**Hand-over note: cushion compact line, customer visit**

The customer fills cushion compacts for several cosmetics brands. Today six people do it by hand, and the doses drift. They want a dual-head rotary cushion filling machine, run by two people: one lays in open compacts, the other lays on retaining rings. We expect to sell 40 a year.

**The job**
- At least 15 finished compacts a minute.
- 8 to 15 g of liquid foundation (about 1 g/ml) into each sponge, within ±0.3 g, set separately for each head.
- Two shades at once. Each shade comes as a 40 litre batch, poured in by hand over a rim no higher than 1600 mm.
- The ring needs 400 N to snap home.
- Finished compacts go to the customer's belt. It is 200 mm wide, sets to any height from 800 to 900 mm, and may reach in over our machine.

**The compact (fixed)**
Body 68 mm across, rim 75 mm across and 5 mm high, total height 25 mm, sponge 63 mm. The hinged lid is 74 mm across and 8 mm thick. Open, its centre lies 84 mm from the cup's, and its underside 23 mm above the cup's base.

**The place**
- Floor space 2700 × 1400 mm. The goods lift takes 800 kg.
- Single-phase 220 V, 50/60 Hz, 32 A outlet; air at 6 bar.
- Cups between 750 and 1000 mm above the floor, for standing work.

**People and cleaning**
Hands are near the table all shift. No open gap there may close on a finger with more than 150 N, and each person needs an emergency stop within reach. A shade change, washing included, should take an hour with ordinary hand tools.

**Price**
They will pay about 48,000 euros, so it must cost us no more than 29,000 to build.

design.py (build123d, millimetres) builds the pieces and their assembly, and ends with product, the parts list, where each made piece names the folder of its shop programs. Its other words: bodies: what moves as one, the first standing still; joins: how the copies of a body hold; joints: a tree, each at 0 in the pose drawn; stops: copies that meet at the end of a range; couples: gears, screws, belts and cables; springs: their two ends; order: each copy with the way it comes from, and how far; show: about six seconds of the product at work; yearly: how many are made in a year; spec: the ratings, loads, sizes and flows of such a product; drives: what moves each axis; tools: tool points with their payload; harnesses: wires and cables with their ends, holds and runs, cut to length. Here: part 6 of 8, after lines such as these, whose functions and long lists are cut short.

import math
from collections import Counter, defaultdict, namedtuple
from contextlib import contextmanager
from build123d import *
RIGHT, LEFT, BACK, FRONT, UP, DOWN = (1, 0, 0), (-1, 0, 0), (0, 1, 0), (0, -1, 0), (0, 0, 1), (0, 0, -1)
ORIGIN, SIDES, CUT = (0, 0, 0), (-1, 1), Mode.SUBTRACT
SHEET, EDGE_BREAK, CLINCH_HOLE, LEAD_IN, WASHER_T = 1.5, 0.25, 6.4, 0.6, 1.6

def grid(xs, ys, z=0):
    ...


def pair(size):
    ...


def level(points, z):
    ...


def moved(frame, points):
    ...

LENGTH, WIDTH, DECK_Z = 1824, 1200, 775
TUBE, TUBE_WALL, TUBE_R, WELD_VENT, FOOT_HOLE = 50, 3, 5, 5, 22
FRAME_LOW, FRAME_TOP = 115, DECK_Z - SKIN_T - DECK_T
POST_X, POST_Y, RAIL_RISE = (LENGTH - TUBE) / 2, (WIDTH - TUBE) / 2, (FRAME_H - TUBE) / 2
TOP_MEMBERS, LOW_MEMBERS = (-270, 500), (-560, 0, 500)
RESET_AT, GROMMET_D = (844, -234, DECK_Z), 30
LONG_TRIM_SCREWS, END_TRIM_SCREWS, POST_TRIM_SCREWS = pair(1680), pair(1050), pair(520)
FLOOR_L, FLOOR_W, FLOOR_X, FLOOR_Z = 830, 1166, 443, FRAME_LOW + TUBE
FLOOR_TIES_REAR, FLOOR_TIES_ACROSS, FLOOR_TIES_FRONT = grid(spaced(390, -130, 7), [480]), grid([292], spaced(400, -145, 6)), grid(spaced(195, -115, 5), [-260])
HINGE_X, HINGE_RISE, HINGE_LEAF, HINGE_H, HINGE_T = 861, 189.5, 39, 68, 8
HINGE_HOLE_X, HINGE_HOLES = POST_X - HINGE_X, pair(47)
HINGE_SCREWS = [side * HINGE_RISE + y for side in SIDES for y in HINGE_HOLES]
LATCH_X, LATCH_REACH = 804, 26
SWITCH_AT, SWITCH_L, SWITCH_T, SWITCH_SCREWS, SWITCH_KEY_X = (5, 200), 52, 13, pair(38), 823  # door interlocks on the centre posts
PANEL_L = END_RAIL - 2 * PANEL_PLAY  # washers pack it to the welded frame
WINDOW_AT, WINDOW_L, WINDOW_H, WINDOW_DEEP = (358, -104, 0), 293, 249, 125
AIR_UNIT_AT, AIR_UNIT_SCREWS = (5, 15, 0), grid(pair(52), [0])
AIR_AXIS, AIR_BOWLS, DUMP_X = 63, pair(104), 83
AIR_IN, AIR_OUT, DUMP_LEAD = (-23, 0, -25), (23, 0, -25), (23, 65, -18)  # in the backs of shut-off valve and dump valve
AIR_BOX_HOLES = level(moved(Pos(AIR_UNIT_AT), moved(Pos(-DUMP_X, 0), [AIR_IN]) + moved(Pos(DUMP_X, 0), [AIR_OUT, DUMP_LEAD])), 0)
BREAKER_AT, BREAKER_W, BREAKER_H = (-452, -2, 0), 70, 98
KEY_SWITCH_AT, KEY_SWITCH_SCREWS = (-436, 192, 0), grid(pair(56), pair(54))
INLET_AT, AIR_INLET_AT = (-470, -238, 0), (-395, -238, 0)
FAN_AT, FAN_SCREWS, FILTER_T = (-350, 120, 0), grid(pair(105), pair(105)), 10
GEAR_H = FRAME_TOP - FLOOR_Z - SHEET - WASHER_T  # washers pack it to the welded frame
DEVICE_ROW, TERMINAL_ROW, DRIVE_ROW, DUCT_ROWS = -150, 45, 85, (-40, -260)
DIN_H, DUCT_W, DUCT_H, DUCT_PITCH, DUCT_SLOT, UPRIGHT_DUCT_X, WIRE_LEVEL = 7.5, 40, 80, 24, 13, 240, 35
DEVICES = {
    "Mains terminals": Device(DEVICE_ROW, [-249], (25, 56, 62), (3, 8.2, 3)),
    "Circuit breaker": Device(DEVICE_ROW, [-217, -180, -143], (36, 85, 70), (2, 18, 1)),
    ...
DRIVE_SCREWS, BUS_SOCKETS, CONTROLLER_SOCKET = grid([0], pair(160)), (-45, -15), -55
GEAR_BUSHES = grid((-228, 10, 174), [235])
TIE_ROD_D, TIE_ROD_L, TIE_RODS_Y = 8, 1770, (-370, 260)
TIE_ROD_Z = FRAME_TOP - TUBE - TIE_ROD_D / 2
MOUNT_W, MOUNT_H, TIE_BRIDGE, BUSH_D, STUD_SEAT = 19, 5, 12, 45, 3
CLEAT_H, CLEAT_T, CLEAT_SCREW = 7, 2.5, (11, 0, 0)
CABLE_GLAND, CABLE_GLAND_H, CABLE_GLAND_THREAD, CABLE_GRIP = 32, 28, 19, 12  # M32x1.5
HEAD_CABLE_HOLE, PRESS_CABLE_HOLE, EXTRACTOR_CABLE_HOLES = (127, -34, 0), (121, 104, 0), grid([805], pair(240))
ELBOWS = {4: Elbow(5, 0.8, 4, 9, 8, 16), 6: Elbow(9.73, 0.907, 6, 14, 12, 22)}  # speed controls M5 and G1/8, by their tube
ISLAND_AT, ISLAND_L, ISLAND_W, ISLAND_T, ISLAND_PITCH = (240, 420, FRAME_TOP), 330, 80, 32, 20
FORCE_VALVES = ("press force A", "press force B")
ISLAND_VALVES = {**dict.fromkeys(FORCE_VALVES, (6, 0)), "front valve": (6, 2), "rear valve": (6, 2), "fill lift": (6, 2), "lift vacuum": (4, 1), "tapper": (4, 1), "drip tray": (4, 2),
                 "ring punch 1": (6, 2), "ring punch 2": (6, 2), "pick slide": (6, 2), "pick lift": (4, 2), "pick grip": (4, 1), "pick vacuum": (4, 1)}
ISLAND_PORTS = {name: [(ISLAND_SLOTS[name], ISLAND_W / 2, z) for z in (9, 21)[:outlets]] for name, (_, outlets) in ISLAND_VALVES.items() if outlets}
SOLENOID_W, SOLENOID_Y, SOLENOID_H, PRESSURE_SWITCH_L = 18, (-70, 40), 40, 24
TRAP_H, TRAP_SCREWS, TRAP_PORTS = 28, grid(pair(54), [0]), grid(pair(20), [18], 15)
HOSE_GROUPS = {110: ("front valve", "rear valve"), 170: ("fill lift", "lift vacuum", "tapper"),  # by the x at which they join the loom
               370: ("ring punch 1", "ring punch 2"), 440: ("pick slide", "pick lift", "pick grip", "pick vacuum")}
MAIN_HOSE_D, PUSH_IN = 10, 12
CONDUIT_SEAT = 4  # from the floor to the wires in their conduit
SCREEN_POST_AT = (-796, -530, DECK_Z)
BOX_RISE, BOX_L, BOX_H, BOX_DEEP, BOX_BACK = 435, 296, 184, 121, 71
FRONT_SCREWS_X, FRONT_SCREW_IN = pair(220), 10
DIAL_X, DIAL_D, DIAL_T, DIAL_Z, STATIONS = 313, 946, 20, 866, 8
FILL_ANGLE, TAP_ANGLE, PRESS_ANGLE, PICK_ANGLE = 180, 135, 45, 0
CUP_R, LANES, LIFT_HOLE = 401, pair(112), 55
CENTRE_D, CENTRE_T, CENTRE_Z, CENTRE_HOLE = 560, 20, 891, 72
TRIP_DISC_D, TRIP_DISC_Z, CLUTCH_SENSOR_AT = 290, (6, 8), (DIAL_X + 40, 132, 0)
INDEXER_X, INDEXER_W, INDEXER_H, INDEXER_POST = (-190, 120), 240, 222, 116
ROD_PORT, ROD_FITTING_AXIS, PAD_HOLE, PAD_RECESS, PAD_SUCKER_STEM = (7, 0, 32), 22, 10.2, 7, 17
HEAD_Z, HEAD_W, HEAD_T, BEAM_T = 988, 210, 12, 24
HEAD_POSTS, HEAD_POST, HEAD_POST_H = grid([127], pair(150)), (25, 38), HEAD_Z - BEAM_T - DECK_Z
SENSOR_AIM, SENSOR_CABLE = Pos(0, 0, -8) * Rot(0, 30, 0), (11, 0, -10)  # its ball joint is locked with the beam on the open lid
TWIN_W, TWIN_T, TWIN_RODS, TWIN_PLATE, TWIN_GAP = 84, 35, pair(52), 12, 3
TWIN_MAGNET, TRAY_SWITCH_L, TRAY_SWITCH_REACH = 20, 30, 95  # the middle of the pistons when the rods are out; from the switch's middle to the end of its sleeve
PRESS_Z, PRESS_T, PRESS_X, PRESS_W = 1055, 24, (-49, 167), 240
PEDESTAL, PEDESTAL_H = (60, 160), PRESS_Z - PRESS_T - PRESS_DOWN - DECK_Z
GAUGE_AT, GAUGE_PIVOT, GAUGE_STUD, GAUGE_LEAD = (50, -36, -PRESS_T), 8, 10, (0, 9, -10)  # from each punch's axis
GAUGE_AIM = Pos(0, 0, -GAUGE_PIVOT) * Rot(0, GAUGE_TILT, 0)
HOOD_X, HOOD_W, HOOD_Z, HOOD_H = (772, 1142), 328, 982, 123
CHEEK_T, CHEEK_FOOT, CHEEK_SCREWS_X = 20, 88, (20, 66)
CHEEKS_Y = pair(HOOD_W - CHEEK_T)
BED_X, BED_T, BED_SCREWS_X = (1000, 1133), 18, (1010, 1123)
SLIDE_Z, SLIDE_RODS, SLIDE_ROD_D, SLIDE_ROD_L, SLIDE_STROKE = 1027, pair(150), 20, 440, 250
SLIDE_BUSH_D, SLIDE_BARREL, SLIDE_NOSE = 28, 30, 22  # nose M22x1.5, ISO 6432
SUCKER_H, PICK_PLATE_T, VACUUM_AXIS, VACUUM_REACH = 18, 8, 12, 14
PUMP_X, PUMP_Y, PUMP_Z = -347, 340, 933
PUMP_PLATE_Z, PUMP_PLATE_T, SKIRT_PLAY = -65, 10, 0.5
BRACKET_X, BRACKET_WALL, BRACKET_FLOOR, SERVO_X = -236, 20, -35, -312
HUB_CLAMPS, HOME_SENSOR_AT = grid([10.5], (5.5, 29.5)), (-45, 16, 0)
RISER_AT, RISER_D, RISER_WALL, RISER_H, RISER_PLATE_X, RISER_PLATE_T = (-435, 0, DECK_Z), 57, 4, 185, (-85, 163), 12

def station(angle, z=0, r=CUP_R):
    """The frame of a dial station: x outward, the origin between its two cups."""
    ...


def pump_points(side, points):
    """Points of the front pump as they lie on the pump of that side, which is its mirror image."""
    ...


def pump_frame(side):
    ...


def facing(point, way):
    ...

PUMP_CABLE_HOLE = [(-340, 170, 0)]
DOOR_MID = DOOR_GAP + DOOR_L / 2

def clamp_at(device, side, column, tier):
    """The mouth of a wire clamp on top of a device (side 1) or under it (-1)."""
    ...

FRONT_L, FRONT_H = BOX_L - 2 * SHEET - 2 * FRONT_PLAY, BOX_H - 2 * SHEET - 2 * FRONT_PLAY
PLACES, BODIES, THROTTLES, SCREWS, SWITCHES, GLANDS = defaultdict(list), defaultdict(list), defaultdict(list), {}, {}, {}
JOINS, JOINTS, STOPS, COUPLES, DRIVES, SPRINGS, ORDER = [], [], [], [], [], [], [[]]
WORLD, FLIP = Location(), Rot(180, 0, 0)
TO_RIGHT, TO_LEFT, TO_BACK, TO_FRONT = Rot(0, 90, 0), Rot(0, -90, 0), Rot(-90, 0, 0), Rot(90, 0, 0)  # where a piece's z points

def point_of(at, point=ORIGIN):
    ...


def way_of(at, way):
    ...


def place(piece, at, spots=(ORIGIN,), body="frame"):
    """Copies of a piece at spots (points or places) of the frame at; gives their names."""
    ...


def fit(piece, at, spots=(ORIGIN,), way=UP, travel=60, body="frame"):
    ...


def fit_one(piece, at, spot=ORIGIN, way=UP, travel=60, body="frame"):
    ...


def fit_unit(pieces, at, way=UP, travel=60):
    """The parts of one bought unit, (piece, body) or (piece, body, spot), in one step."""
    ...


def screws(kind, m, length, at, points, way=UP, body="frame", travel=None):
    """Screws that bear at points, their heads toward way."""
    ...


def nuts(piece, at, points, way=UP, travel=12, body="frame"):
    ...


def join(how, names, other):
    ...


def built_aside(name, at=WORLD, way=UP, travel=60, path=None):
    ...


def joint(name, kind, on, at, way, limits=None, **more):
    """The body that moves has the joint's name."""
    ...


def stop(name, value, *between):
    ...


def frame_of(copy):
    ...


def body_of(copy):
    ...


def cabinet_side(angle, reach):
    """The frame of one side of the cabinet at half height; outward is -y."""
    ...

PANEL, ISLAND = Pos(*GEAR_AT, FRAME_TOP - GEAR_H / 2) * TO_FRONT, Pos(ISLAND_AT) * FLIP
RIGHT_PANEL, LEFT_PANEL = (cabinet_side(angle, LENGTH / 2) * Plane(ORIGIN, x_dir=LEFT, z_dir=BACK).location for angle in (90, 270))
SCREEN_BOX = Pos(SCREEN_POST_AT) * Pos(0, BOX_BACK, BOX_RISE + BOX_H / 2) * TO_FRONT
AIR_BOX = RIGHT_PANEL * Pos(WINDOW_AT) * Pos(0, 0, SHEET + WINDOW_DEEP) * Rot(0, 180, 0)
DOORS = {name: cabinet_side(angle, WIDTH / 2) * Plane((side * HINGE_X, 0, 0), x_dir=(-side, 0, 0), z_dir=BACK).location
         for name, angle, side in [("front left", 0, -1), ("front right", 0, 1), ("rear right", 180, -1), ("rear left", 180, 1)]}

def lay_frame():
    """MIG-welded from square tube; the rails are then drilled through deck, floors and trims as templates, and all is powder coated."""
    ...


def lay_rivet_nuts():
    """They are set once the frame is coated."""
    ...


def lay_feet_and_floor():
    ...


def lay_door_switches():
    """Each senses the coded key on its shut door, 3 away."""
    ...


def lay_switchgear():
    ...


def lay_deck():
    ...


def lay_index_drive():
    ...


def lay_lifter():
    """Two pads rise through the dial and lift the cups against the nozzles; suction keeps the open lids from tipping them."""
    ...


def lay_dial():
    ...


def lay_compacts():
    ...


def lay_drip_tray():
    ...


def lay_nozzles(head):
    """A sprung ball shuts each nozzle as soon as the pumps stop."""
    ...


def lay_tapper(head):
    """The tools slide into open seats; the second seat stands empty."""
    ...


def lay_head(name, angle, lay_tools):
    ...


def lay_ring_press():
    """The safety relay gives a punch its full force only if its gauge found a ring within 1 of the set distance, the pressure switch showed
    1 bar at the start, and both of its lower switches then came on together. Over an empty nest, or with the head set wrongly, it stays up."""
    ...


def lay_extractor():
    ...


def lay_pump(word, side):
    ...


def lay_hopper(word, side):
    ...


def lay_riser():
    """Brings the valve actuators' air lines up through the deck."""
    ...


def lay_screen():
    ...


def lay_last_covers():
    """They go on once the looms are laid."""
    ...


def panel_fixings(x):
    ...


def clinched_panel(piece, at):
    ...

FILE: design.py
def lay_panels():
    right, left, box = RIGHT_PANEL, LEFT_PANEL, AIR_BOX
    air = box * Pos(AIR_UNIT_AT) * Pos(0, 0, SHEET)
    with built_aside("service panel", right, DOWN, WINDOW_DEEP + 20):
        clinched_panel("Service panel", right)
        join("weld", fit("Air box", box, way=DOWN), "Service panel-1")  # TIG stitches
        join("press", fit("Grommet", box, [facing(p, DOWN) for p in AIR_BOX_HOLES], DOWN), "Air box-1")
        fit_unit([("Air unit", "frame"), ("Air gauge", "frame", (0, 0, AIR_AXIS + 30)),
                  ("Shut-off valve", "frame", (-DUMP_X, 0, AIR_AXIS)), ("Dump valve", "frame", (DUMP_X, 0, AIR_AXIS)),
                  *[("Air bowl", "frame", facing((x, -25, AIR_AXIS), FRONT)) for x in AIR_BOWLS],
                  *[("Bowl catch", "frame", (x, -27, AIR_AXIS + 30)) for x in AIR_BOWLS]], air, travel=WINDOW_DEEP + 10)
        screws("Button", 6, 10, air, level(AIR_UNIT_SCREWS, -SHEET), DOWN)
        breaker, _ = fit_unit([("Main breaker", "frame"), ("Breaker flap", "frame")], right * Pos(BREAKER_AT), DOWN, 80)
        join("snap", [breaker], "Service panel-1")
        fit("Key switch", right * Pos(0, 0, SHEET), [KEY_SWITCH_AT])
        screws("Button", 5, 10, right * Pos(KEY_SWITCH_AT), KEY_SWITCH_SCREWS, DOWN)
        for piece, nut, spot in (("Power inlet", "Panel nut M40", INLET_AT), ("Air inlet", "Panel nut M22", AIR_INLET_AT)):
            fit(piece, right, [spot], DOWN)
            fit(nut, right * Pos(0, 0, SHEET), [spot])
    with built_aside("vent panel", left, DOWN):
        clinched_panel("Vent panel", left)
        fit("Fan filter", left * Pos(0, 0, SHEET), [FAN_AT])
        fit("Cabinet fan", left * Pos(0, 0, SHEET + FILTER_T), [FAN_AT])
        screws("Button", 5, 20, left * Pos(FAN_AT), FAN_SCREWS, DOWN)
    for at in (right, left):
        for side in SIDES:
            fit("Washer M5", at, [facing(p, (side, 0, 0)) for p in panel_fixings(side * PANEL_L / 2)], DOWN)
            screws("Button", 5, 55, at, panel_fixings(side * WIDTH / 2), (side, 0, 0))
    rails = [Pos(0, y) for y in pair(2 * RAIL_RISE)]
    for piece, angles, reach, spots, screws_x in (
        ("Long trim", (0, 180), WIDTH / 2, rails, LONG_TRIM_SCREWS),
        ("End trim", (90, 270), LENGTH / 2, rails, END_TRIM_SCREWS),
        ("Post trim", (0, 180), WIDTH / 2, [Rot(0, 0, 90)], POST_TRIM_SCREWS),
    ):
        for angle in angles:
            at = cabinet_side(angle, reach) * TO_FRONT
            fit(piece, at, spots)
            screws("Button", 6, 16, at, [p for spot in spots for p in moved(spot, grid(screws_x, [0], SHEET))])


def lay_door(word, at):
    """The right-hand door of each side has a wing knob, the left-hand one a flush lock."""
    door, latch = word + " door", word + " latch"
    hinges = grid([0], pair(2 * HINGE_RISE))
    lock = at * Pos(LATCH_X, 0, 0)
    housing, spindle = ("Latch housing", "Latch knob") if word in ("front right", "rear left") else ("Lock housing", "Lock barrel")
    with built_aside(door, at, DOWN):
        leaf = fit_one("Door", at, (DOOR_MID, 0, 0), body=door)
        join("glue", fit("Door seal", at, [(DOOR_MID, 0, 0)], body=door), leaf)
        for spot in hinges:
            fixed, moving = fit_unit([("Hinge frame leaf", "frame", spot), ("Hinge door leaf", door, spot)], at, DOWN)
        fit("Hinge screw", at, [facing(p, DOWN) for p in grid([HINGE_HOLE_X], HINGE_SCREWS, -HINGE_T)], DOWN, body=door)
        nuts("Nut M6", at, grid([HINGE_HOLE_X], HINGE_SCREWS, SHEET), body=door)
        unit = fit_unit([(housing, door), (spindle, latch)], lock, DOWN)
        fit("Panel nut M22", lock, [(0, 0, SHEET)], body=door)
        join("glue", fit("Switch key", at, [(SWITCH_KEY_X, SWITCH_AT[1] * way_of(at.inverse(), UP)[1], SHEET)], body=door), leaf)
    fit("Long hinge screw", at, [facing(p, DOWN) for p in grid([-HINGE_HOLE_X], HINGE_SCREWS, -HINGE_T)], DOWN)
    fit("Latch cam", lock, [(0, 0, LATCH_REACH)], body=latch)
    screws("Button", 5, 10, lock, [(0, 0, LATCH_REACH + 4)], body=latch, travel=60)
    joint(door, "hinge", "frame", at * Pos(0, 0, -HINGE_T), BACK, (0, 180), after={latch: 90})
    stop(door, 0, leaf, f"Door stop-{len(PLACES['Door'])}")
    stop(door, 180, moving, fixed)
    joint(latch, "hinge", door, lock, UP, (0, 90), holds_by=unit)


lay_frame()
lay_rivet_nuts()
lay_feet_and_floor()
lay_door_switches()
lay_switchgear()
lay_deck()
lay_index_drive()
lay_lifter()
lay_dial()
lay_compacts()
lay_drip_tray()
lay_head("filling head", FILL_ANGLE, lay_nozzles)
lay_head("tapping head", TAP_ANGLE, lay_tapper)
lay_ring_press()
lay_extractor()
for pump in zip(("front", "rear"), SIDES):
    lay_pump(*pump)
lay_riser()
for pump in zip(("front", "rear"), SIDES):
    lay_hopper(*pump)
lay_screen()
for doorway in DOORS.items():
    lay_door(*doorway)
lay_panels()
lay_last_covers()


# ---------------------------------------------------------------- wires and hoses
HARNESSES, STRIP_NETS = [], defaultdict(list)
PLUG_LENGTH = {"ferrule": 5, "ring M6": 11, "RJ45": 22, "D-sub 15": 34, "pluggable 5.08 4": 10, "JST PH 6": 3, "M8 3": 30}
Cable = namedtuple("Cable", "kind d colours")
SENSOR_LEAD = Cable("3x0.25 PUR chain cable", 3.4, ["brown", "blue", "black"])
PAIR_CABLE = Cable("2x0.5 cable", 4.8, ["brown", "blue"])
SAFETY_CABLE = Cable("4x0.25 cable", 4.6, ["brown", "blue", "black", "white"])
SCREEN_CABLE = Cable("4x0.34 screened cable", 5.4, ["brown", "blue", "green", "yellow"])
TOWER_CABLE = Cable("6x0.25 cable", 5.4, ["blue", "green", "yellow", "red", "white", "violet"])
ISLAND_CABLE = Cable("16x0.25 cable", 8.2, ["blue", "white", "brown", "green", "yellow", "grey", "pink", "red", "black", "violet", "orange", "turquoise",
                                            "white-green", "brown-green", "white-yellow"])
ENCODER_CABLE = Cable("4x0.25 screened cable", 5.2, ["red", "black", "blue", "violet"])
SERVO_CABLE = Cable("4x0.75 screened cable", 6.9, ["brown", "black", "grey", "green-yellow"])
MOTOR_CABLE = Cable("6x1 screened cable", 8.8, [*SERVO_CABLE.colours, "red", "white"])
HOSE_BORE, SUPPLY = {4: 2.5, 6: 4, 10: 7, 12: 9}, ["+24V", "0V"]
OUTPUTS, SAFETY_NETS = list(ISLAND_VALVES), []


def eased(points):
    """The length of a line through the points once its corners are rounded off."""
    for _ in range(3):
        points = [points[0], *(a + (b - a) * share for a, b in zip(points, points[1:]) for share in (0.25, 0.75)), points[-1]]
    return sum((b - a).length for a, b in zip(points, points[1:]))


def dressed(points, radius=3):
    """The length of wires that are bent by hand at each of the points."""
    legs = [b - a for a, b in zip(points, points[1:])]
    turns = [math.radians(a.get_angle(b)) for a, b in zip(legs, legs[1:])]
    return sum(leg.length for leg in legs) - radius * sum(2 * math.tan(turn / 2) - turn for turn in turns)


def put_after(host, step, steps):
    for k, other in enumerate(steps):
        if host in other.get("put", ()):
            return steps.insert(k + 1, step)
        put_after(host, step, other.get("steps", []))


def attach(piece, how, host, at):
    """A small part that goes onto its host as soon as that is in place."""
    names = place(piece, at, body=body_of(host))
    put_after(host, {"put": names, "from": way_of(at, UP), "travel": 15}, ORDER[0])
    join(how, names, host)
    return names[0]


def in_line(first, count, tier=0):
    return [(first + k, tier) for k in range(count)]


def by_pole(nets):
    """Each net has a column of its own, and each of its wires a tier, from the top."""
    poles = list(dict.fromkeys(nets))
    return [(poles.index(net), 2 - nets[:k].count(net)) for k, net in enumerate(nets)]


def strip_clamps(nets):
    """The lower tiers are bridged from the left for the supply; signals take the top tier, then the others from the right."""
    columns = DEVICES["Terminal strip"].clamps[0]
    supply = {net: in_line(0, columns, tier) for tier, net in enumerate(SUPPLY)}
    signals = in_line(0, columns, 2) + [(column, tier) for column in reversed(range(columns)) for tier in (1, 0)]
    return [supply.get(net, signals).pop(0) for net in nets]


class Harness:
    """Ends and holds have names; points and ways are given in the frame self.at. Pins are taken in turn."""

    def __init__(self, name, at=WORLD, **more):
        self.name, self.at, self.more = name, at, more
        self.ends, self.holds, self.seats, self.runs, self.wires, self.cables, self.lines = {}, {}, {}, [], [], [], []
        self.nets, self.clamps = defaultdict(list), {}
        HARNESSES.append(self)

    def end(self, name, on, by, point, out, row=None, **more):
        """Unlike all else, an end is given in the frame of its copy. Ferrules and screw plugs go on once their cable is threaded."""
        at = frame_of(on)
        self.ends[name] = {"on": on, "by": by, "at": point_of(at, point), "out": way_of(at, out), **({"row": way_of(at, row)} if row else {}), **more}
        if by.startswith(("ferrule", "pluggable")):
            self.ends[name]["fitted_in_place"] = True
        return name

    def terminals(self, name, on, side, clamps=None):
        """Wire clamps on top of a device of the panel (side 1) or under it (-1): their (column, tier) in turn, or a rule that finds these from the nets."""
        device = DEVICES[on.rsplit("-", 1)[0]]
        columns, pitch, tiers = device.clamps
        clamps = clamps or [(column, tier) for column in range(columns) for tier in range(tiers)]
        middle = (columns - 1) / 2 if callable(clamps) else (clamps[0][0] + clamps[-1][0]) / 2
        self.clamps[name] = device, side, clamps
        return self.end(name, on, "ferrule", clamp_at(device, side, middle, (tiers - 1) / 2), (0, side, 0), RIGHT, pitch=pitch)

    def strip(self, number):
        self.nets[f"X{number}"] = STRIP_NETS[number]
        return self.terminals(f"X{number}", f"Terminal strip-{number}", 1, strip_clamps)

    def stud(self, name, host, point, up, out):
        stud = attach("Earth stud", "weld", host, self.at * Plane(point, out, up).location)
        return self.end(name, stud, "ring M6", (0, 0, STUD_SEAT), RIGHT, UP)

    def fork(self, name, point, along):
        self.holds[name] = {"at": point_of(self.at, point), "along": way_of(self.at, along)}
        return name

    def tie(self, name, on, point, up, along):
        """The bundle lies on the point, on the side up."""
        self.holds[self.fork(name, point, along)]["tie"] = on
        self.seats[name] = Vector(way_of(self.at, up))
        return name

    def gland(self, loom):
        name = self.fork(loom + " gland", point_of(self.at.inverse() * frame_of(GLANDS[loom]), (0, 0, CABLE_GLAND_H - CABLE_GRIP / 2)), way_of(self.at.inverse(), UP))
        self.holds[name]["by"] = GLANDS[loom]
        return name

    def cleat(self, name, number):
        at = self.at.inverse() * frame_of(f"Tie cleat-{number}")
        return self.tie(name, f"Tie cleat-{number}", point_of(at, (0, 0, CLEAT_H)), way_of(at, UP), way_of(at, RIGHT))

    def mount(self, name, host, point, up, along):
        mount = attach("Tie mount", "glue", host, self.at * Plane(point, along, up).location)
        return self.tie(name, mount, Vector(point) + Vector(up) * MOUNT_H, up, along)

    def rod(self, number, places):
        self.run(*[self.tie(f"rod {x}", f"Tie rod-{number}", (x, TIE_RODS_Y[number - 1], TIE_ROD_Z - TIE_ROD_D / 2), DOWN, RIGHT) for x in places], cover=BRAID)

    def run(self, *way, slack=0, **more):
        """Names and the points between them; each stretch is cut to its way, and slack is added to it."""
        self.runs.append(([stop if isinstance(stop, str) else point_of(self.at, stop) for stop in way], slack, more))

    def pin(self, end, net):
        self.nets[end].append(net)
        return str(len(self.nets[end]))

    def wire(self, net, a, b, size, amps):
        self.wires.append([net, f"{a}.{self.pin(a, net)}", f"{b}.{self.pin(b, net)}", size, amps])
        self.lines.append((a, b, 1 + 1.6 * math.sqrt(float(size.split()[0]))))

    def cable(self, cable, a, b, nets, amps=0.02):
        cores = [[net, self.pin(a, net), self.pin(b, net), colour, 0 if net == "PE" else amps] for net, colour in zip(nets, cable.colours)]
        self.cables.append({"kind": cable.kind, "d": cable.d, "from": a, "to": b, **({"cores": cores} if cores else {})})
        self.lines.append((a, b, cable.d))

    def hose(self, d, a, b, kind="clear PU"):
        self.cable(Cable(f"{kind} hose {d}x{HOSE_BORE[d]}", d, []), a, b, [])

    def sensor(self, name, strip, on=None, point=ORIGIN, out=UP, by="lead"):
        self.cable(SENSOR_LEAD, self.end(name, on or SWITCHES[name], by, point, out), strip, [*SUPPLY, name])
        return name

    def door_switch(self, number, strip):
        name = self.end(f"door {number}", f"Door switch-{number}", "lead", (12.5, 0, SWITCH_T / 2), RIGHT)
        self.cable(SAFETY_CABLE, name, strip, SUPPLY + safe(name + " A", name + " B"))
        return name

    def ports(self, axis):
        """The hoses from the island to an axis's speed controls."""
        tube = ISLAND_VALVES[axis][0]
        names = [self.end(f"{axis} {port}", on, "fitting", (ELBOWS[tube].reach, 0, ELBOWS[tube].axis), RIGHT) for port, on in zip("AB", THROTTLES[axis])]
        for name in names:
            self.hose(tube, "island " + name, name)
        return names

    def passed(self, a, b, came=None):
        """The ends and holds on the way from a to b."""
        if a == b:
            return [b]
        for way, _, _ in self.runs:
            names = [stop for stop in way if isinstance(stop, str)]
            for here, there in [*zip(names, names[1:]), *zip(names[1:], names)]:
                if here == a and there != came and (rest := self.passed(there, b, a)):
                    return [a, *rest]

    def leaving(self, name, toward):
        """Where the free length begins, and a point on its first straight."""
        stop = self.ends.get(name) or self.holds[name]
        out = Vector(stop.get("out") or stop["along"])
        start = Vector(stop["at"]) + out * PLUG_LENGTH.get(stop.get("by"), 0)
        ahead = Vector((self.ends.get(toward) or self.holds[toward])["at"] if isinstance(toward, str) else toward) - start
        return [start, start + out * math.copysign(min(ahead.length / 3, 60), ahead.dot(out) if name in self.holds else 1)]

    def entry(self):
        squares, runs = defaultdict(float), []
        for a, b, d in self.lines:
            for name in self.passed(a, b):
                squares[name] += d**2
        for name, up in self.seats.items():
            self.holds[name]["at"] = point_of(Pos(up * round(0.6 * math.sqrt(squares[name]), 1)), self.holds[name]["at"])
        for name, (device, side, clamps) in self.clamps.items():
            used = clamps(self.nets[name]) if callable(clamps) else clamps[:len(self.nets[name])]
            self.ends[name]["pins"] = {str(n): point_of(frame_of(self.ends[name]["on"]), clamp_at(device, side, *clamp)) for n, clamp in enumerate(used, 1)}
        for way, slack, more in self.runs:
            named, via = [k for k, stop in enumerate(way) if isinstance(stop, str)], []
            for i, j in zip(named, named[1:]):
                points = [*self.leaving(way[i], way[i + 1]), *map(Vector, way[i + 1:j]), *self.leaving(way[j], way[j - 1])[::-1]]
                length = dressed([points[0], *points[2:-2], points[-1]]) if more.get("dressed") else eased(points) + 1 + slack
                via += [way[i], math.ceil(length), *way[i + 1:j]]
            runs.append({"via": [*via, way[-1]], **more})
        return {"name": self.name, **self.more, "ends": self.ends, "holds": self.holds, "runs": runs, "wires": self.wires, "cables": self.cables}


def safe(*nets):
    SAFETY_NETS.extend(nets)
    return list(nets)


def stop_contacts(where):
    return safe(*[f"{where} stop {pole}" for pole in ("A1", "A2", "B1", "B2")])


def switched(*nets):
    OUTPUTS.extend(nets)
    return list(nets)


FLOOR_TOP, EARTH_WIRE, WRAP, BRAID = FLOOR_Z + SHEET, "4 mm2 green-yellow", "grey spiral", "grey braid"
POST_FACE = (POST_X - TUBE / 2, POST_Y - 10)


def on_floor(h, side, spots, along, seat=0):
    return [h.tie(f"floor {x:g} {y:g}", f"Floor sheet-{SIDES.index(side) + 1}", (x, y, z), UP, along) for x, y, z in moved(Pos(side * FLOOR_X, 0, FLOOR_TOP + seat), spots)]

def wire_mains():
    h = Harness("Inlet")
    inlet = h.end("inlet", "Power inlet-1", "ferrule", (0, 0, 25), UP, RIGHT, pitch=10)
    breaker = h.end("breaker", "Main breaker-1", "ferrule", (0, -25, 70), UP, RIGHT, pitch=18)
    h.run(inlet, (835, 465, 205), h.fork("fork", (825, 465, 250), UP), (805, 455, 410), breaker)
    h.run("fork", (828, 480, 300), h.stud("earth", "Corner post-2", (*POST_FACE, 300), LEFT, FRONT))
    h.wire("L in", inlet, breaker, "4 mm2 brown", 12)
    h.wire("N in", inlet, breaker, "4 mm2 blue", 12)
    h.wire("PE", inlet, "earth", EARTH_WIRE, 0)
    h = Harness("Mains")
    breaker, terminals = h.end("breaker", "Main breaker-1", "ferrule", (0, 25, 70), UP, RIGHT, pitch=18), h.terminals("terminals", "Mains terminals-1", -1, in_line(0, 3, 1))
    rows = [(1, FLOOR_TIES_REAR[1:], RIGHT), (-1, FLOOR_TIES_REAR[:1], RIGHT), (-1, FLOOR_TIES_ACROSS[:-1], BACK), (-1, FLOOR_TIES_FRONT, RIGHT)]
    floor = [tie for row in rows for tie in on_floor(h, *row, CONDUIT_SEAT)]
    h.run(breaker, (775, 460, 462), h.fork("fork", (765, 480, 250), UP), (765, 480, 180), floor[0])
    h.run("fork", (770, 500, 340), h.stud("earth", "Corner post-2", (*POST_FACE, 350), LEFT, FRONT))
    h.run(*floor, cover="conduit 12")
    h.run(floor[-1], (-822, -255, 180), (-822, -200, 245), (-822, -165, 245), terminals)
    h.wire("L", breaker, terminals, "4 mm2 brown", 12)
    h.wire("N", breaker, terminals, "4 mm2 blue", 12)
    h.wire("PE", "earth", terminals, EARTH_WIRE, 0)


def earth_strap(name, at, frame_stud, stud, *points, slack=0):
    h = Harness(name + " earth", at)
    h.run(h.stud("frame", *frame_stud), *points, h.stud("part", *stud), slack=slack)
    h.wire("PE", "frame", "part", EARTH_WIRE + " flex", 0)


def wire_earths():
    earth_strap("Deck", WORLD, ("Cross member-4", (TOP_MEMBERS[0] + TUBE / 2, -440, FRAME_TOP - TUBE / 2), RIGHT, FRONT), ("Deck plate-1", (-170, -500, FRAME_TOP), DOWN, LEFT))
    for panel, post, side in (("Service panel", 2, 1), ("Vent panel", 3, -1)):
        earth_strap(panel, WORLD, (f"Corner post-{post}", (side * POST_FACE[0], POST_FACE[1], 540), (-side, 0, 0), FRONT),
                    (panel + "-1", (side * (LENGTH / 2 - SHEET), 430, 540), (-side, 0, 0), BACK), slack=30)
    earth_strap("Screen front", SCREEN_BOX, ("Screen box-1", (50, -55, SHEET), UP, RIGHT),
                ("Screen front-1", (FRONT_L / 2 - SHEET, -35, BOX_DEEP - FRONT_SCREW_IN), LEFT, DOWN), slack=35)
    for n, ((word, at), post) in enumerate(zip(DOORS.items(), (4, 1, 2, 3)), 1):
        down = way_of(at.inverse(), DOWN)[1]
        earth_strap(word.capitalize() + " door", at, (f"Corner post-{post}", (HINGE_X - POST_FACE[0], -60 * down, 35), RIGHT, (0, down, 0)),
                    (f"Door-{n}", (45, 90 * down, SHEET), UP, (0, -down, 0)), (55, 15 * down, 50), slack=20)


def in_duct(h, row, ends, last=()):
    """Each end goes through the nearest slot to the bundle in the duct; the bundle ends in the first and the last of them."""
    forks = {}

    def way_in(end):
        x, y, z = point_of(PANEL.inverse(), h.ends[end]["at"])
        slot, wall = DUCT_PITCH * round(x / DUCT_PITCH), row + math.copysign(DUCT_W / 2, y - row)
        jog = [(x, y + 0.5 * (wall - y), z), (slot, wall, z)] * (abs(slot - x) > 0.1)
        return slot, [end, *jog, (slot, row, z)]

    (_, first), *middle, (_, final) = sorted(map(way_in, ends), key=lambda way: way[0]) + [(None, list(last)[::-1])] * bool(last)
    for slot, way in middle:
        forks[slot] = h.fork(f"duct {row} {slot}", (slot - DUCT_PITCH / 2, row, WIRE_LEVEL), RIGHT)
        h.run(*way, forks[slot], dressed=True)
    trunk = list(forks.values())
    h.run(*first, trunk[0], dressed=True)
    h.run(*trunk, dressed=True, **{"in": f"Wiring duct-{DUCT_ROWS.index(row) + 1}"})
    h.run(*final, trunk[-1], dressed=True)


def wire_panel_mains():
    """The drives lie behind both contactors: K1, their breakers, K2. The inverter's relay passes the same supply on to the brake."""
    upper, lower = DUCT_ROWS
    h = Harness("Panel mains, upper duct", PANEL)
    feed = h.terminals("mains", "Mains terminals-1", 1, by_pole)
    first, second = (h.terminals(f"K{n}", f"Contactor-{n}", 1, by_pole) for n in (1, 2))
    breakers = [h.terminals(f"Q{n}", f"Circuit breaker-{n}", 1) for n in (1, 2, 3)]
    drives = [h.terminals(name.lower(), name, -1, in_line(0, count)) for name, count in (("Inverter-1", 5), ("Servo drive-1", 3), ("Servo drive-2", 3))]
    in_duct(h, upper, h.ends)
    for breaker, source, net in zip(breakers[::-1], (feed, first, first), ("", " drives", " drives")):
        h.wire("L" + net, source, breaker, "4 mm2 brown", 6)
        h.wire("N" + net, source, breaker, "4 mm2 blue", 6)
    for drive, n in zip(drives, (1, 2, 2)):
        for net, source, colour, amps in ((f"L{n} switched", second, "brown", 4), (f"N{n} switched", second, "blue", 4), ("PE", feed, "green-yellow", 0)):
            h.wire(net, source, drive, "1.5 mm2 " + colour, amps)
    h.wire("L1 switched", second, drives[0], "1.5 mm2 brown", 0.2)
    h.wire("N1 switched", second, drives[0], "1.5 mm2 blue", 0.2)
    h = Harness("Panel mains, lower duct", PANEL)
    feed, supply = h.terminals("mains", "Mains terminals-1", -1, in_line(0, 3)), h.terminals("supply", "Power supply-1", -1, in_line(4, 3))
    first, second = (h.terminals(f"K{n}", f"Contactor-{n}", -1, in_line(0, 2 * n, 1)) for n in (1, 2))
    h.wire("L", feed, first, "4 mm2 brown", 10)
    h.wire("N", feed, first, "4 mm2 blue", 10)
    for n, load, amps in ((1, second, 4), (2, second, 6), (3, supply, 1)):
        breaker = h.terminals(f"Q{n}", f"Circuit breaker-{n}", -1)
        h.wire(f"L{n}", breaker, load, "1.5 mm2 brown", amps)
        h.wire(f"N{n}", breaker, load, "1.5 mm2 blue", amps)
    h.wire("PE", feed, supply, "1.5 mm2 green-yellow", 0)
    in_duct(h, lower, h.ends)


def wire_panel_controls():
    """Each strip has its supply bridged; every other terminal has one wire to the controller or the safety relay."""
    h, (upper, lower) = Harness("Panel controls", PANEL), DUCT_ROWS
    supply, relay = h.terminals("supply", "Power supply-1", 1), h.terminals("relay", "Safety relay-1", 1)
    inputs, power = h.terminals("inputs", "Controller-1", 1, in_line(8, 24)), h.terminals("controller", "Controller-1", 1, in_line(0, 4))
    coils = [h.terminals(f"coil {n}", f"Contactor-{n}", 1, in_line(0, 4)) for n in (1, 2)]
    strips = {h.terminals(f"X{n}", f"Terminal strip-{n}", -1, strip_clamps): nets for n, nets in sorted(STRIP_NETS.items())}
    ends, outputs = list(h.ends), h.terminals("outputs", "Controller-1", -1, in_line(3, 24))
    x = point_of(PANEL.inverse(), h.ends[outputs]["at"])[0]
    in_duct(h, upper, ends, [*level([(UPRIGHT_DUCT_X, upper), (UPRIGHT_DUCT_X, lower), (x, lower)], WIRE_LEVEL), outputs])
    for net, colour in zip(SUPPLY, ("red", "blue")):
        for a, b, amps in [(supply, power, 1.2), (supply, relay, 0.5), *((a, b, 1) for a, b in zip([supply, *strips], strips))]:
            h.wire(net, a, b, "0.75 mm2 " + colour, amps)
    for coil in coils:
        h.wire(coil, relay, coil, "0.5 mm2 yellow", 0.2)
        h.wire("0V", supply, coil, "0.5 mm2 blue", 0.2)
    for n, link in enumerate(zip([relay, *coils], [*coils, relay]), 1):  # through both mirror contacts: a welded contactor bars the reset
        h.wire(f"feedback {n}", *link, "0.5 mm2 yellow", 0.01)
    for strip, nets in strips.items():
        for net in (net for net in nets if net not in SUPPLY):
            end, colour = (relay, "yellow") if net in SAFETY_NETS else (outputs, "violet") if net in OUTPUTS else (power, "green") if "RS-485" in net else (inputs, "white")
            h.wire(net, strip, end, "0.25 mm2 " + colour, 0.05)
    for net in ("guards shut", "ring 1 laid", "ring 2 laid", "punches up", "cups lifted"):
        h.wire(net, relay, inputs, "0.25 mm2 white", 0.01)
    chain = ["Controller-1", "Servo drive-1", "Inverter-1", "Servo drive-2"]
    for n, link in enumerate(zip(chain, chain[1:])):
        h = Harness(f"Drive bus {n + 1}")
        ends = [h.end(on.lower(), on, "RJ45", (CONTROLLER_SOCKET, 0, depth) if on == chain[0] else (0, BUS_SOCKETS[n % 2], depth), UP, RIGHT)
                for on in link for depth in DEVICES[on.rsplit("-", 1)[0]].size[2:]]
        h.run(*ends, slack=90)
        h.cable(Cable("Cat6", 5, []), *ends, [])


def wire_pump(word, side):
    n = SIDES.index(side) + 1
    h = Harness(word.capitalize() + " pump loom", pump_frame(side), after=f"@{word} pump")
    strip, drive, servo = h.strip(n), f"Servo drive-{n}", f"Dosing servo-{n}"
    (x, y, _), deck, gland = PUMP_CABLE_HOLE[0], DECK_Z - PUMP_Z, h.gland(word + " pump")

    def here(*points):
        return pump_points(side, points)

    for name, cable, nets, amps, z, by, depth in (("motor", SERVO_CABLE, "U V W", 2.8, -79, "pluggable 5.08 4", 68), ("encoder", ENCODER_CABLE, "5V GND D+ D-", 0.1, -99, "RJ45", 110)):
        lead, plug = h.end(name, servo, "lead", (0, 42, z), BACK), h.end(name + " plug", drive, by, (0, DEVICES["Servo drive"].size[1] / 2, depth), BACK, RIGHT)
        h.run(lead, *here((SERVO_X + z, y - 20, 0), (x, y, -20)), gland)
        h.run("panel", plug, slack=2 if side < 0 else -9)
        h.cable(cable, lead, plug, [f"{word} {net}" for net in nets.split()] + ["PE"], amps)
    home = h.sensor(word + " home", strip, f"Home sensor-{n}", (0, 0, 5))
    under_coupling = [(-288, -55, -25), h.mount("bracket", "Motor bracket-1", (-288, 0, BRACKET_FLOOR), UP, BACK), (-288, 55, -28)] if side < 0 else []
    h.run(home, (-288, *HOME_SENSOR_AT[:2]), *under_coupling, *here((-295, 90, -50)),
          h.mount("plate", f"Pump plate-{n}", *here((-300, 125, PUMP_PLATE_Z)), UP, BACK), *here((-308, y - 5, -45), (x, y, -45)), gland)
    spots = here((-75, 70, deck), (-125, 150, deck), (-260, 155, deck))
    skin = [h.mount(f"deck {k}", "Deck skin-1", spot, UP, along) for k, spot, along in zip((1, 2, 3), spots, (BACK, RIGHT, RIGHT))]
    h.run(*skin, *here((-295, 160, -140), (-308, y, -90), (x, y, -88)), gland)
    for k, hold in zip((2 * n - 1, 2 * n)[::-side], skin):
        counter = h.end(f"counter {k}", f"Dose counter-{k}", "ferrule", (0, 0, 70), UP, RIGHT, pitch=7)
        h.run(counter, hold)
        h.cable(SENSOR_LEAD, counter, strip, SUPPLY + switched(counter), 0.08)
    h.at = PANEL
    hole = point_of(PANEL.inverse() * pump_frame(side), *here((x, y, FRAME_TOP - PUMP_Z)))
    if side < 0:
        h.run(gland, h.fork("panel", (hole[0], 268, hole[2]), BACK), slack=-1)
        h.run("panel", (hole[0] + 5, 225, 25), h.mount("over drive", "Mounting plate-1", (-70, 205, 0), UP, RIGHT), (-30, 185, 25), strip)
    else:
        (left, high, _), (middle, _, _), _ = GEAR_BUSHES
        under = h.mount("under deck", "Deck plate-1", (hole[0] - 30, GEAR_H / 2, -130), FRONT, UP)
        h.run(gland, (hole[0], high - 30, hole[2]), (hole[0], high - 20, -215), under, (left, high + 15, -60), h.fork("panel", (left, high, 0), UP), cover=BRAID)
        h.run(under, (middle, high, -70), (middle, high, WIRE_LEVEL), strip)


def wire_screen(h, strip):
    h.at = Pos(SCREEN_POST_AT)
    box = h.mount("screen box", "Screen box-1", (0, BOX_BACK - SHEET, BOX_RISE + 85), FRONT, UP)
    h.run("rod -720", (5, 150, -80), (0, 0, -85), (0, 0, 0), (0, 0, BOX_RISE - 30), (0, 0, BOX_RISE + 20), box, cover=BRAID)
    for name, on, by, point, out, points, cable, nets, amps in (
        ("emergency stop", "Emergency stop-1", "ferrule", (0, 0, -40), DOWN, [(-60, 40, 125), (0, 55, 135)], SAFETY_CABLE, stop_contacts("screen"), 0.02),
        ("touch panel", "Touch panel-1", "pluggable 5.08 4", (85, 30, -42), DOWN, [(80, 45, 140), (5, 55, 150)], SCREEN_CABLE, [*SUPPLY, "RS-485 A", "RS-485 B"], 0.25),
        ("tower", "Green lamp-1", "JST PH 6", ORIGIN, DOWN, [(0, 0, 165), (-35, 10, 145), (-25, 55, 150)], TOWER_CABLE, ["0V", *switched("green", "yellow", "red", "white", "buzzer")], 0.1),
    ):
        h.run(h.end(name, on, by, point, out, RIGHT), *moved(Pos(0, 0, BOX_RISE), points), box)
        h.cable(cable, name, strip, nets, amps)
    h.run(h.stud("box earth", "Screen box-1", (75, BOX_BACK - SHEET, BOX_RISE + 122), FRONT, LEFT), (8, 58, BOX_RISE + 122), box)
    h.at = WORLD
    h.run(h.stud("frame earth", "End rail-3", (-POST_FACE[0], -450, FRAME_TOP - TUBE / 2), RIGHT, DOWN), (-858, -445, 690), (-858, -375, 695), "rod -820")
    h.wire("PE", "frame earth", "box earth", EARTH_WIRE + " flex", 0)


def wire_door_switches(h, side, strip, spots):
    """Both leads climb the centre post and run under the deck; gives the last of their mounts."""
    n = SIDES.index(side) + 1
    post = h.mount("centre post", f"Centre post-{n}", (0, side * (POST_Y - TUBE / 2), 700), (0, -side, 0), UP)
    deck = [h.mount(f"doors {k}", "Deck plate-1", spot, DOWN, BACK) for k, spot in enumerate(level(spots, FRAME_TOP), 1)]
    for number, x in zip((2 * n - 1, 2 * n), pair(-side * TUBE)):
        h.run(h.door_switch(number, strip), (x, side * 520, 655), post)
    h.run(post, *deck)
    return deck[-1]


def wire_front():
    h = Harness("Front loom", after="@vent panel")
    left, right = h.strip(3), h.strip(4)
    h.rod(1, (-820, -720, -610, -500, -390, -315, -210, -110, -15, 80, 205, 330, 450, 540, 630, 720))
    h.run("rod -610", (-530, -350, 680), (-525, -165, 640), left, cover=BRAID)
    h.run("rod -390", (-480, -350, 670), (-488, -165, 640), right, cover=BRAID)
    wire_screen(h, left)
    h.run(h.end("fan", "Cabinet fan-1", "lead", (0, 60, 30), BACK), (-878, -360, 690), "rod -820")
    h.cable(PAIR_CABLE, "fan", left, SUPPLY, 0.2)
    inverter, motor = h.terminals("inverter", "Inverter-1", 1), h.end("index motor", "Index motor-1", "lead", (40, -88, 20), LEFT)
    h.run(inverter, (-742, -185, 725), (-700, -340, 680), "rod -610")
    h.run("rod 80", (200, -350, 650), motor)
    h.cable(MOTOR_CABLE, inverter, motor, ["dial U", "dial V", "dial W", "PE", "brake 1", "brake 2"], 1.9)
    h.run(wire_door_switches(h, -1, right, [(-50, -460)]), (-65, -382, 697), "rod -110")
    h.run("rod 720", (775, -365, 690), h.mount("air box", "Air box-1", (LENGTH / 2 - SHEET - WINDOW_DEEP, -340, 440), LEFT, UP), (765, -320, 385), (745, -250, 412),
          h.end("dump valve", "Dump valve-1", "lead", DUMP_LEAD, DOWN))
    h.cable(PAIR_CABLE, "dump valve", right, [*safe("dump valve"), "0V"], 0.1)
    h.run("rod 720", (790, -370, 715), h.mount("by reset", "Deck plate-1", (815, -315, FRAME_TOP), DOWN, BACK), (820, -275, 710), (RESET_AT[0], RESET_AT[1] - 10, 680),
          h.end("reset", "Reset button-1", "ferrule", (0, 0, -40), DOWN, RIGHT))
    h.cable(PAIR_CABLE, "reset", right, ["+24V", *safe("reset")])


def wire_valves(h, strip):
    """Up through the riser, and over to both actuators."""
    h.at = Pos(RISER_AT)
    top = RISER_PLATE_T + RISER_H
    h.run("rod -510", (-135, 250, -65), (-110, 195, -40), (0, 205, -25), h.mount("riser foot", "Deck plate-1", (0, 130, FRAME_TOP - DECK_Z), DOWN, BACK), (0, 70, -60), (0, 0, -65), (0, 0, 0),
          h.fork("riser", (0, 0, top + 14), UP), cover=BRAID)
    for word, side in zip(("front", "rear"), SIDES):
        for port, reach, rise in zip(h.ports(word + " valve"), (62, 78), (55, 65)):
            h.run(port, (4, side * reach, top - 25), (2, side * reach, top + rise), (0, 0, top + rise), "riser")
        for state in ("draws", "delivers"):
            h.run(h.sensor(f"{word} valve {state}", strip), (25, side * 110, top + 60), (5, side * 5, top + 65), "riser")


def wire_head(h, name, angle, post, strip, sensors):
    """The cup sensors' leads run under the beam and down one post."""
    h.at, (x, y, _) = station(angle), HEAD_CABLE_HOLE
    h.mount(name, f"Head post-{post}", (x, HEAD_POSTS[0][1] + HEAD_POST[1] / 2, 875), BACK, UP)
    for n, side in sensors:
        beam = h.mount(f"beam {n}", f"Head beam-{(post + 1) // 2}", (85, side * 40, HEAD_Z - BEAM_T), DOWN, RIGHT)
        h.run(h.sensor(f"cup {n}", strip, f"Cup sensor-{n}", point_of(SENSOR_AIM, SENSOR_CABLE), RIGHT, "M8 3"), beam, (x - 5, side * 35, 950), name)
    h.at = WORLD
    return *moved(station(angle), [(x, y, 690)]), h.gland(name)


def wire_middle(h, strip, spare, last):
    h.run("rod -330", (-260, 240, 675), (-225, 130, 690), *wire_head(h, "filling head", FILL_ANGLE, 1, spare, [(1, -1), (2, 1)]), "filling head")
    h.run("rod 40", (-25, 275, 690), *wire_head(h, "tapping head", TAP_ANGLE, 3, spare, [(3, -1)]), "tapping head")
    h.at = station(TAP_ANGLE)
    h.run(*h.ports("tapper"), (40, -92, 1012), (68, -100, 1002), h.mount("tapping plate", "Tapping plate-1", (66, -58, HEAD_Z), UP, BACK),
          (75, -5, 1015), (150, 0, 1022), (195, -10, 1015), (180, -35, 935), (127, -45, 920), "tapping head")
    h.run(h.sensor("tapper up", strip), (45, -62, 1022), (62, -105, 1010), "tapping plate")
    h.at = WORLD
    lifter = [h.mount(f"lifter {k}", "Deck plate-1", (-20, y, FRAME_TOP), DOWN, BACK) for k, y in enumerate((85, 185), 1)]
    h.run(*lifter, (-20, 225, 738), (-35, 245, 692), "rod -90")
    for end in (*h.ports("fill lift"), h.sensor(*safe("lift up A"), strip), h.sensor(*safe("lift up B"), spare), h.sensor("lift down", strip)):
        h.run(end, lifter[0])
    trap = h.end("lift trap", "Vacuum trap-1", "fitting", TRAP_PORTS[1], BACK)
    h.run(trap, (-90, 140, 748), (-25, 140, 748), lifter[1])
    h.hose(4, "island lift vacuum A", trap)
    x, y, _ = CLUTCH_SENSOR_AT
    h.run(h.sensor("clutch", last, "Clutch sensor-1", (0, 0, 5)), (x, y + 10, 720), (x, y + 45, 740), h.mount("by clutch", "Deck plate-1", (x, 205, FRAME_TOP), DOWN, BACK), (x - 25, 247, 692), "rod 270")
    h.run(h.sensor("dwell", strip, "Dwell sensor-1", (0, 0, 5)), (203, 145, 755), h.mount("over cam", "Deck plate-1", (190, 200, FRAME_TOP), DOWN, BACK), (165, 247, 692), "rod 110")
    h.at, top = Pos(DIAL_X, 0, 0), CENTRE_Z
    side = h.mount("indexer side", "Indexer housing-1", (0, INDEXER_W / 2, 620), BACK, UP)
    under = h.mount("indexer foot", "Indexer housing-1", (0, 85, FRAME_TOP - INDEXER_H), DOWN, BACK)
    h.run("rod 170", (-70, 245, 690), (0, 140, 700), side, (0, 150, 535), under, (0, 10, 525), (0, 5, 600), h.fork("centre", (8, 5, top - 45), UP), cover=BRAID)
    for port in "AB":
        h.run(f"island drip tray {port}", (-40, 260, 740), (0, 135, 730), side)
    front, rear = h.ports("drip tray")
    saddle = h.mount("saddle", "Tray saddle-1", (-62, TWIN_W / 2 + 1, top + 26), BACK, RIGHT)
    h.run(front, saddle, (-10, 50, top + 22), (5, 10, top + 15), "centre")
    h.run(h.sensor("tray out", strip), (-145, 45, top + 100), (-125, 65, top + 60), saddle)
    h.run(rear, (65, 45, top + 45), (60, 12, top + 18), (12, 5, top + 18), "centre")
    h.run(h.sensor("tray in", strip, "Cylinder switch-1", (TRAY_SWITCH_REACH, 0, 0), RIGHT), (130, 20, top + 65), (125, 5, top + 15), (12, -5, top + 15), "centre")
    h.at = WORLD


def wire_press(h, strip, second, gauges):
    """The two channels of each punch end on different strips."""
    h.at, (x, y, _) = station(PRESS_ANGLE), PRESS_CABLE_HOLE
    foot = h.mount("pedestal", "Press pedestal-1", (x, PEDESTAL[1] / 2, 875), BACK, UP)
    edge = h.mount("press edge", "Press plate-1", (70, PRESS_W / 2, PRESS_Z - PRESS_T / 2), BACK, UP)
    near, far = (h.mount(f"press plate {k}", "Press plate-1", (60, along, PRESS_Z), UP, BACK) for k, along in ((1, -55), (2, 45)))
    h.run("rod 540", (0, -15, 688), (x, y, 680), h.gland("press"), foot, cover=BRAID)
    h.run(foot, (90, 135, 960), edge, slack=8, cover=WRAP)
    h.run(h.sensor("ring", strip, "Ring sensor-1", (0, 0, 5), by="M8 3"), (55, -118, 1135), (62, -105, 1070), near, far, (62, 80, 1075), (70, 110, 1105), (70, 135, 1090), edge)
    for n, hold, points in ((1, far, [(60, -15, 1110)]), (2, edge, [(65, 125, 1135)])):
        upper, lower = h.ports(f"ring punch {n}")
        h.run(upper, *points, hold, slack=8)
        h.run(lower, *[(50, 110, 1095), (65, 135, 1095)] * (n - 1), hold)
        h.run(h.sensor(*safe(f"punch {n} up"), strip), *points, hold)
        for channel, terminals in (("A", strip), ("B", second)):
            h.run(h.sensor(*safe(f"punch {n} near {channel}"), terminals), *[(50, 110, 1100), (65, 135, 1100)] * (n - 1), hold)
    under = [h.mount(f"under press {n}", "Press plate-1", (70, lane + 15, PRESS_Z - PRESS_T), DOWN, BACK) for n, lane in enumerate(LANES, 1)]
    for n, hold in enumerate(under, 1):
        h.run(h.sensor(*safe(f"ring {n}"), gauges, f"Ring gauge-{n}", point_of(GAUGE_AIM, GAUGE_LEAD), BACK), hold)
    h.run(*under, (60, 110, 1015), (25, 128, 1005), h.mount("gauge leads", "Press plate-1", (20, PRESS_W / 2, PRESS_Z - PRESS_T / 2), BACK, UP), (25, 135, 1090), (65, 140, 1090), edge)
    h.at = WORLD


def wire_extractor(h, strip):
    """The slide's lines climb the front cheek; those of the lift roll in a loop beside the rear one."""
    (x, front, _), (_, rear, _) = EXTRACTOR_CABLE_HOLES
    wall, bed = CHEEKS_Y[1] - CHEEK_T / 2, HOOD_Z + BED_T
    deck = [h.mount(f"extractor {k}", "Deck plate-1", (730, y, FRAME_TOP), DOWN, BACK) for k, y in ((1, 175), (2, 30))]
    h.run("rod 670", (722, 248, 694), *deck, (740, -70, 715), (x, front, 700), h.gland("slide"), h.mount("front cheek", "Front cheek-1", (x, -wall, 895), BACK, UP),
          (x, -135, 955), h.mount("cheek top", "Front cheek-1", (900, -wall, 955), BACK, RIGHT), cover=BRAID)
    top = h.mount("bed", "Slide bed-1", (1012, -122, bed), UP, RIGHT)
    h.run("cheek top", (955, -130, 960), (965, -122, 1010), top)
    nose, tail = h.ports("pick slide")
    h.run(nose, (1045, -70, 1062), (1095, -85, 1050), (1090, -115, 1010), top)
    h.run(h.sensor("slide in", strip), (1068, -60, 1062), (1090, -100, 1055), (1085, -118, 1012), top)
    h.run(h.end("stop button", "Stop button-1", "ferrule", (11, 0, -34), RIGHT, UP), (1125, -135, 1045), (1128, -118, 1005), top)
    h.cable(SAFETY_CABLE, "stop button", strip, stop_contacts("extractor"))
    under = h.mount("under bed", "Slide bed-1", (1100, 0, HOOD_Z), DOWN, RIGHT)
    barrel = h.tie("barrel", "Slide cylinder-1", (1230, 0, SLIDE_Z - SLIDE_BARREL / 2), DOWN, RIGHT)
    h.run("cheek top", h.mount("bed edge", "Slide bed-1", (1030, -128, HOOD_Z), DOWN, RIGHT), (1075, -100, 970), (1055, -20, 970), under, (1160, 0, 972), barrel, tail)
    h.run(h.sensor("slide out", strip), (1290, 28, 995), barrel)
    foot, bar = h.cleat("rear cheek", 1), h.cleat("cross bar", 2)
    h.run(deck[0], (740, 120, 712), (x, rear, 700), h.gland("pick"), (x, rear + 5, 862), foot, cover=BRAID)
    h.run(foot, (925, 130, 865), (925, 125, 995), bar, slack=10, cover=WRAP)
    for port, z in zip(h.ports("pick lift"), (985, 1035)):
        h.run(port, (615, 55, z), (615, 122, (z + 1000) / 2), bar)
    h.run(h.sensor("pick up", strip), (605, 40, 1025), (605, 122, 1005), bar)
    tee = h.end("pick vacuum", "Vacuum tee-1", "fitting", (0, VACUUM_REACH, VACUUM_AXIS), BACK)
    h.run(tee, (625, 125, 955), (630, 130, 995), bar)
    for name, port, far, x, hold in zip(("pick trap in", "pick trap out"), TRAP_PORTS, (tee, "island pick vacuum A"), (625, 585), ("rod 670", "rod 540")):
        h.run(h.end(name, "Vacuum trap-2", "fitting", port, BACK), (x, 238, 700), hold)
        h.hose(4, name, far)
    grip = h.end("pick grip", "Rod tee-2", "fitting", (0, VACUUM_REACH, ROD_FITTING_AXIS), BACK)
    h.run(grip, (700, 115, 955), (635, 118, 965), (632, 124, 995), bar)
    h.hose(4, "island pick grip A", grip)


def wire_island(h):
    """The hoses of neighbouring valves are gathered under the deck, and join the loom together."""
    ends = {axis: [h.end(f"island {axis} {letter}", "Valve island-1", "fitting", port, BACK) for letter, port in zip("AB", ports)] for axis, ports in ISLAND_PORTS.items()}
    for tie, axes in HOSE_GROUPS.items():
        x = ISLAND_AT[0] + sum(ISLAND_PORTS[axis][0][0] for axis in axes) / len(axes)
        mount = h.mount(f"hoses {tie}", "Deck plate-1", (x, 315, FRAME_TOP), DOWN, BACK)
        h.run(mount, ((3 * x + tie) / 4, 280, 715), f"rod {tie}")
        for end in (end for axis in axes for end in ends[axis]):
            h.run(end, mount)


def wire_stations():
    """Air and signals of all stations, in one loom along the rear tie rod."""
    h = Harness("Station loom", after="@vent panel")
    strips = [h.strip(n) for n in (5, 6, 7, 8)]
    h.rod(2, (-510, -420, -330, -220, -90, 40, 110, 170, 270, 370, 440, 540, 670))
    x, y, z = point_of(PANEL, GEAR_BUSHES[2])
    h.run("rod -510", (-585, 240, 685), (-570, 130, 670), (x, 10, 665), (x, y + 50, z), (x, y - 45, z), h.mount("panel", "Mounting plate-1", (x, y, z - 75), FRONT, UP), cover=BRAID)
    for strip in strips:
        h.run("panel", strip)
    wire_island(h)
    h.run(h.end("island", "Valve island-1", "D-sub 15", (-ISLAND_L / 2, 0, ISLAND_T / 2), LEFT, BACK), (-16, 410, 732), (-5, 310, 665), (-35, 270, 665), "rod -90")
    h.cable(ISLAND_CABLE, "island", strips[3], ["0V", *ISLAND_VALVES], 0.05)
    safe(*FORCE_VALVES)
    h.run(h.sensor(*safe("low pressure"), strips[3], "Pressure switch-1", (0, PRESSURE_SWITCH_L, 0), BACK), "hoses 110")
    doors = wire_door_switches(h, 1, strips[3], [(-65, 460), (-145, 350)])
    h.run(doors, (-170, 278, 702), "rod -220")
    h.run(h.end("stop box", "Stop box-1", "ferrule", ORIGIN, DOWN, RIGHT, pitch=3.5), (-188, 500, 705), (-170, 440, 715), doors)
    h.cable(SAFETY_CABLE, "stop box", strips[1], stop_contacts("rear"))
    h.run(h.end("key switch", "Key switch-1", "ferrule", (0, 0, 60), UP, RIGHT), "rod 670")
    h.cable(PAIR_CABLE, "key switch", strips[2], ["+24V", *safe("control on")])
    wire_valves(h, strips[0])
    wire_middle(h, strips[1], strips[0], strips[3])
    wire_press(h, strips[2], strips[1], strips[0])
    wire_extractor(h, strips[2])


def hose_line(name, d, start, end, depth=PUSH_IN, **more):
    """A single hose between two sockets (copy, mouth, way out); it is pushed home."""
    h = Harness(name)
    h.hose(d, *[h.end(word, on, "fitting", Vector(mouth) - Vector(out) * depth, out) for word, (on, mouth, out) in (("in", start), ("out", end))], **more)
    return h
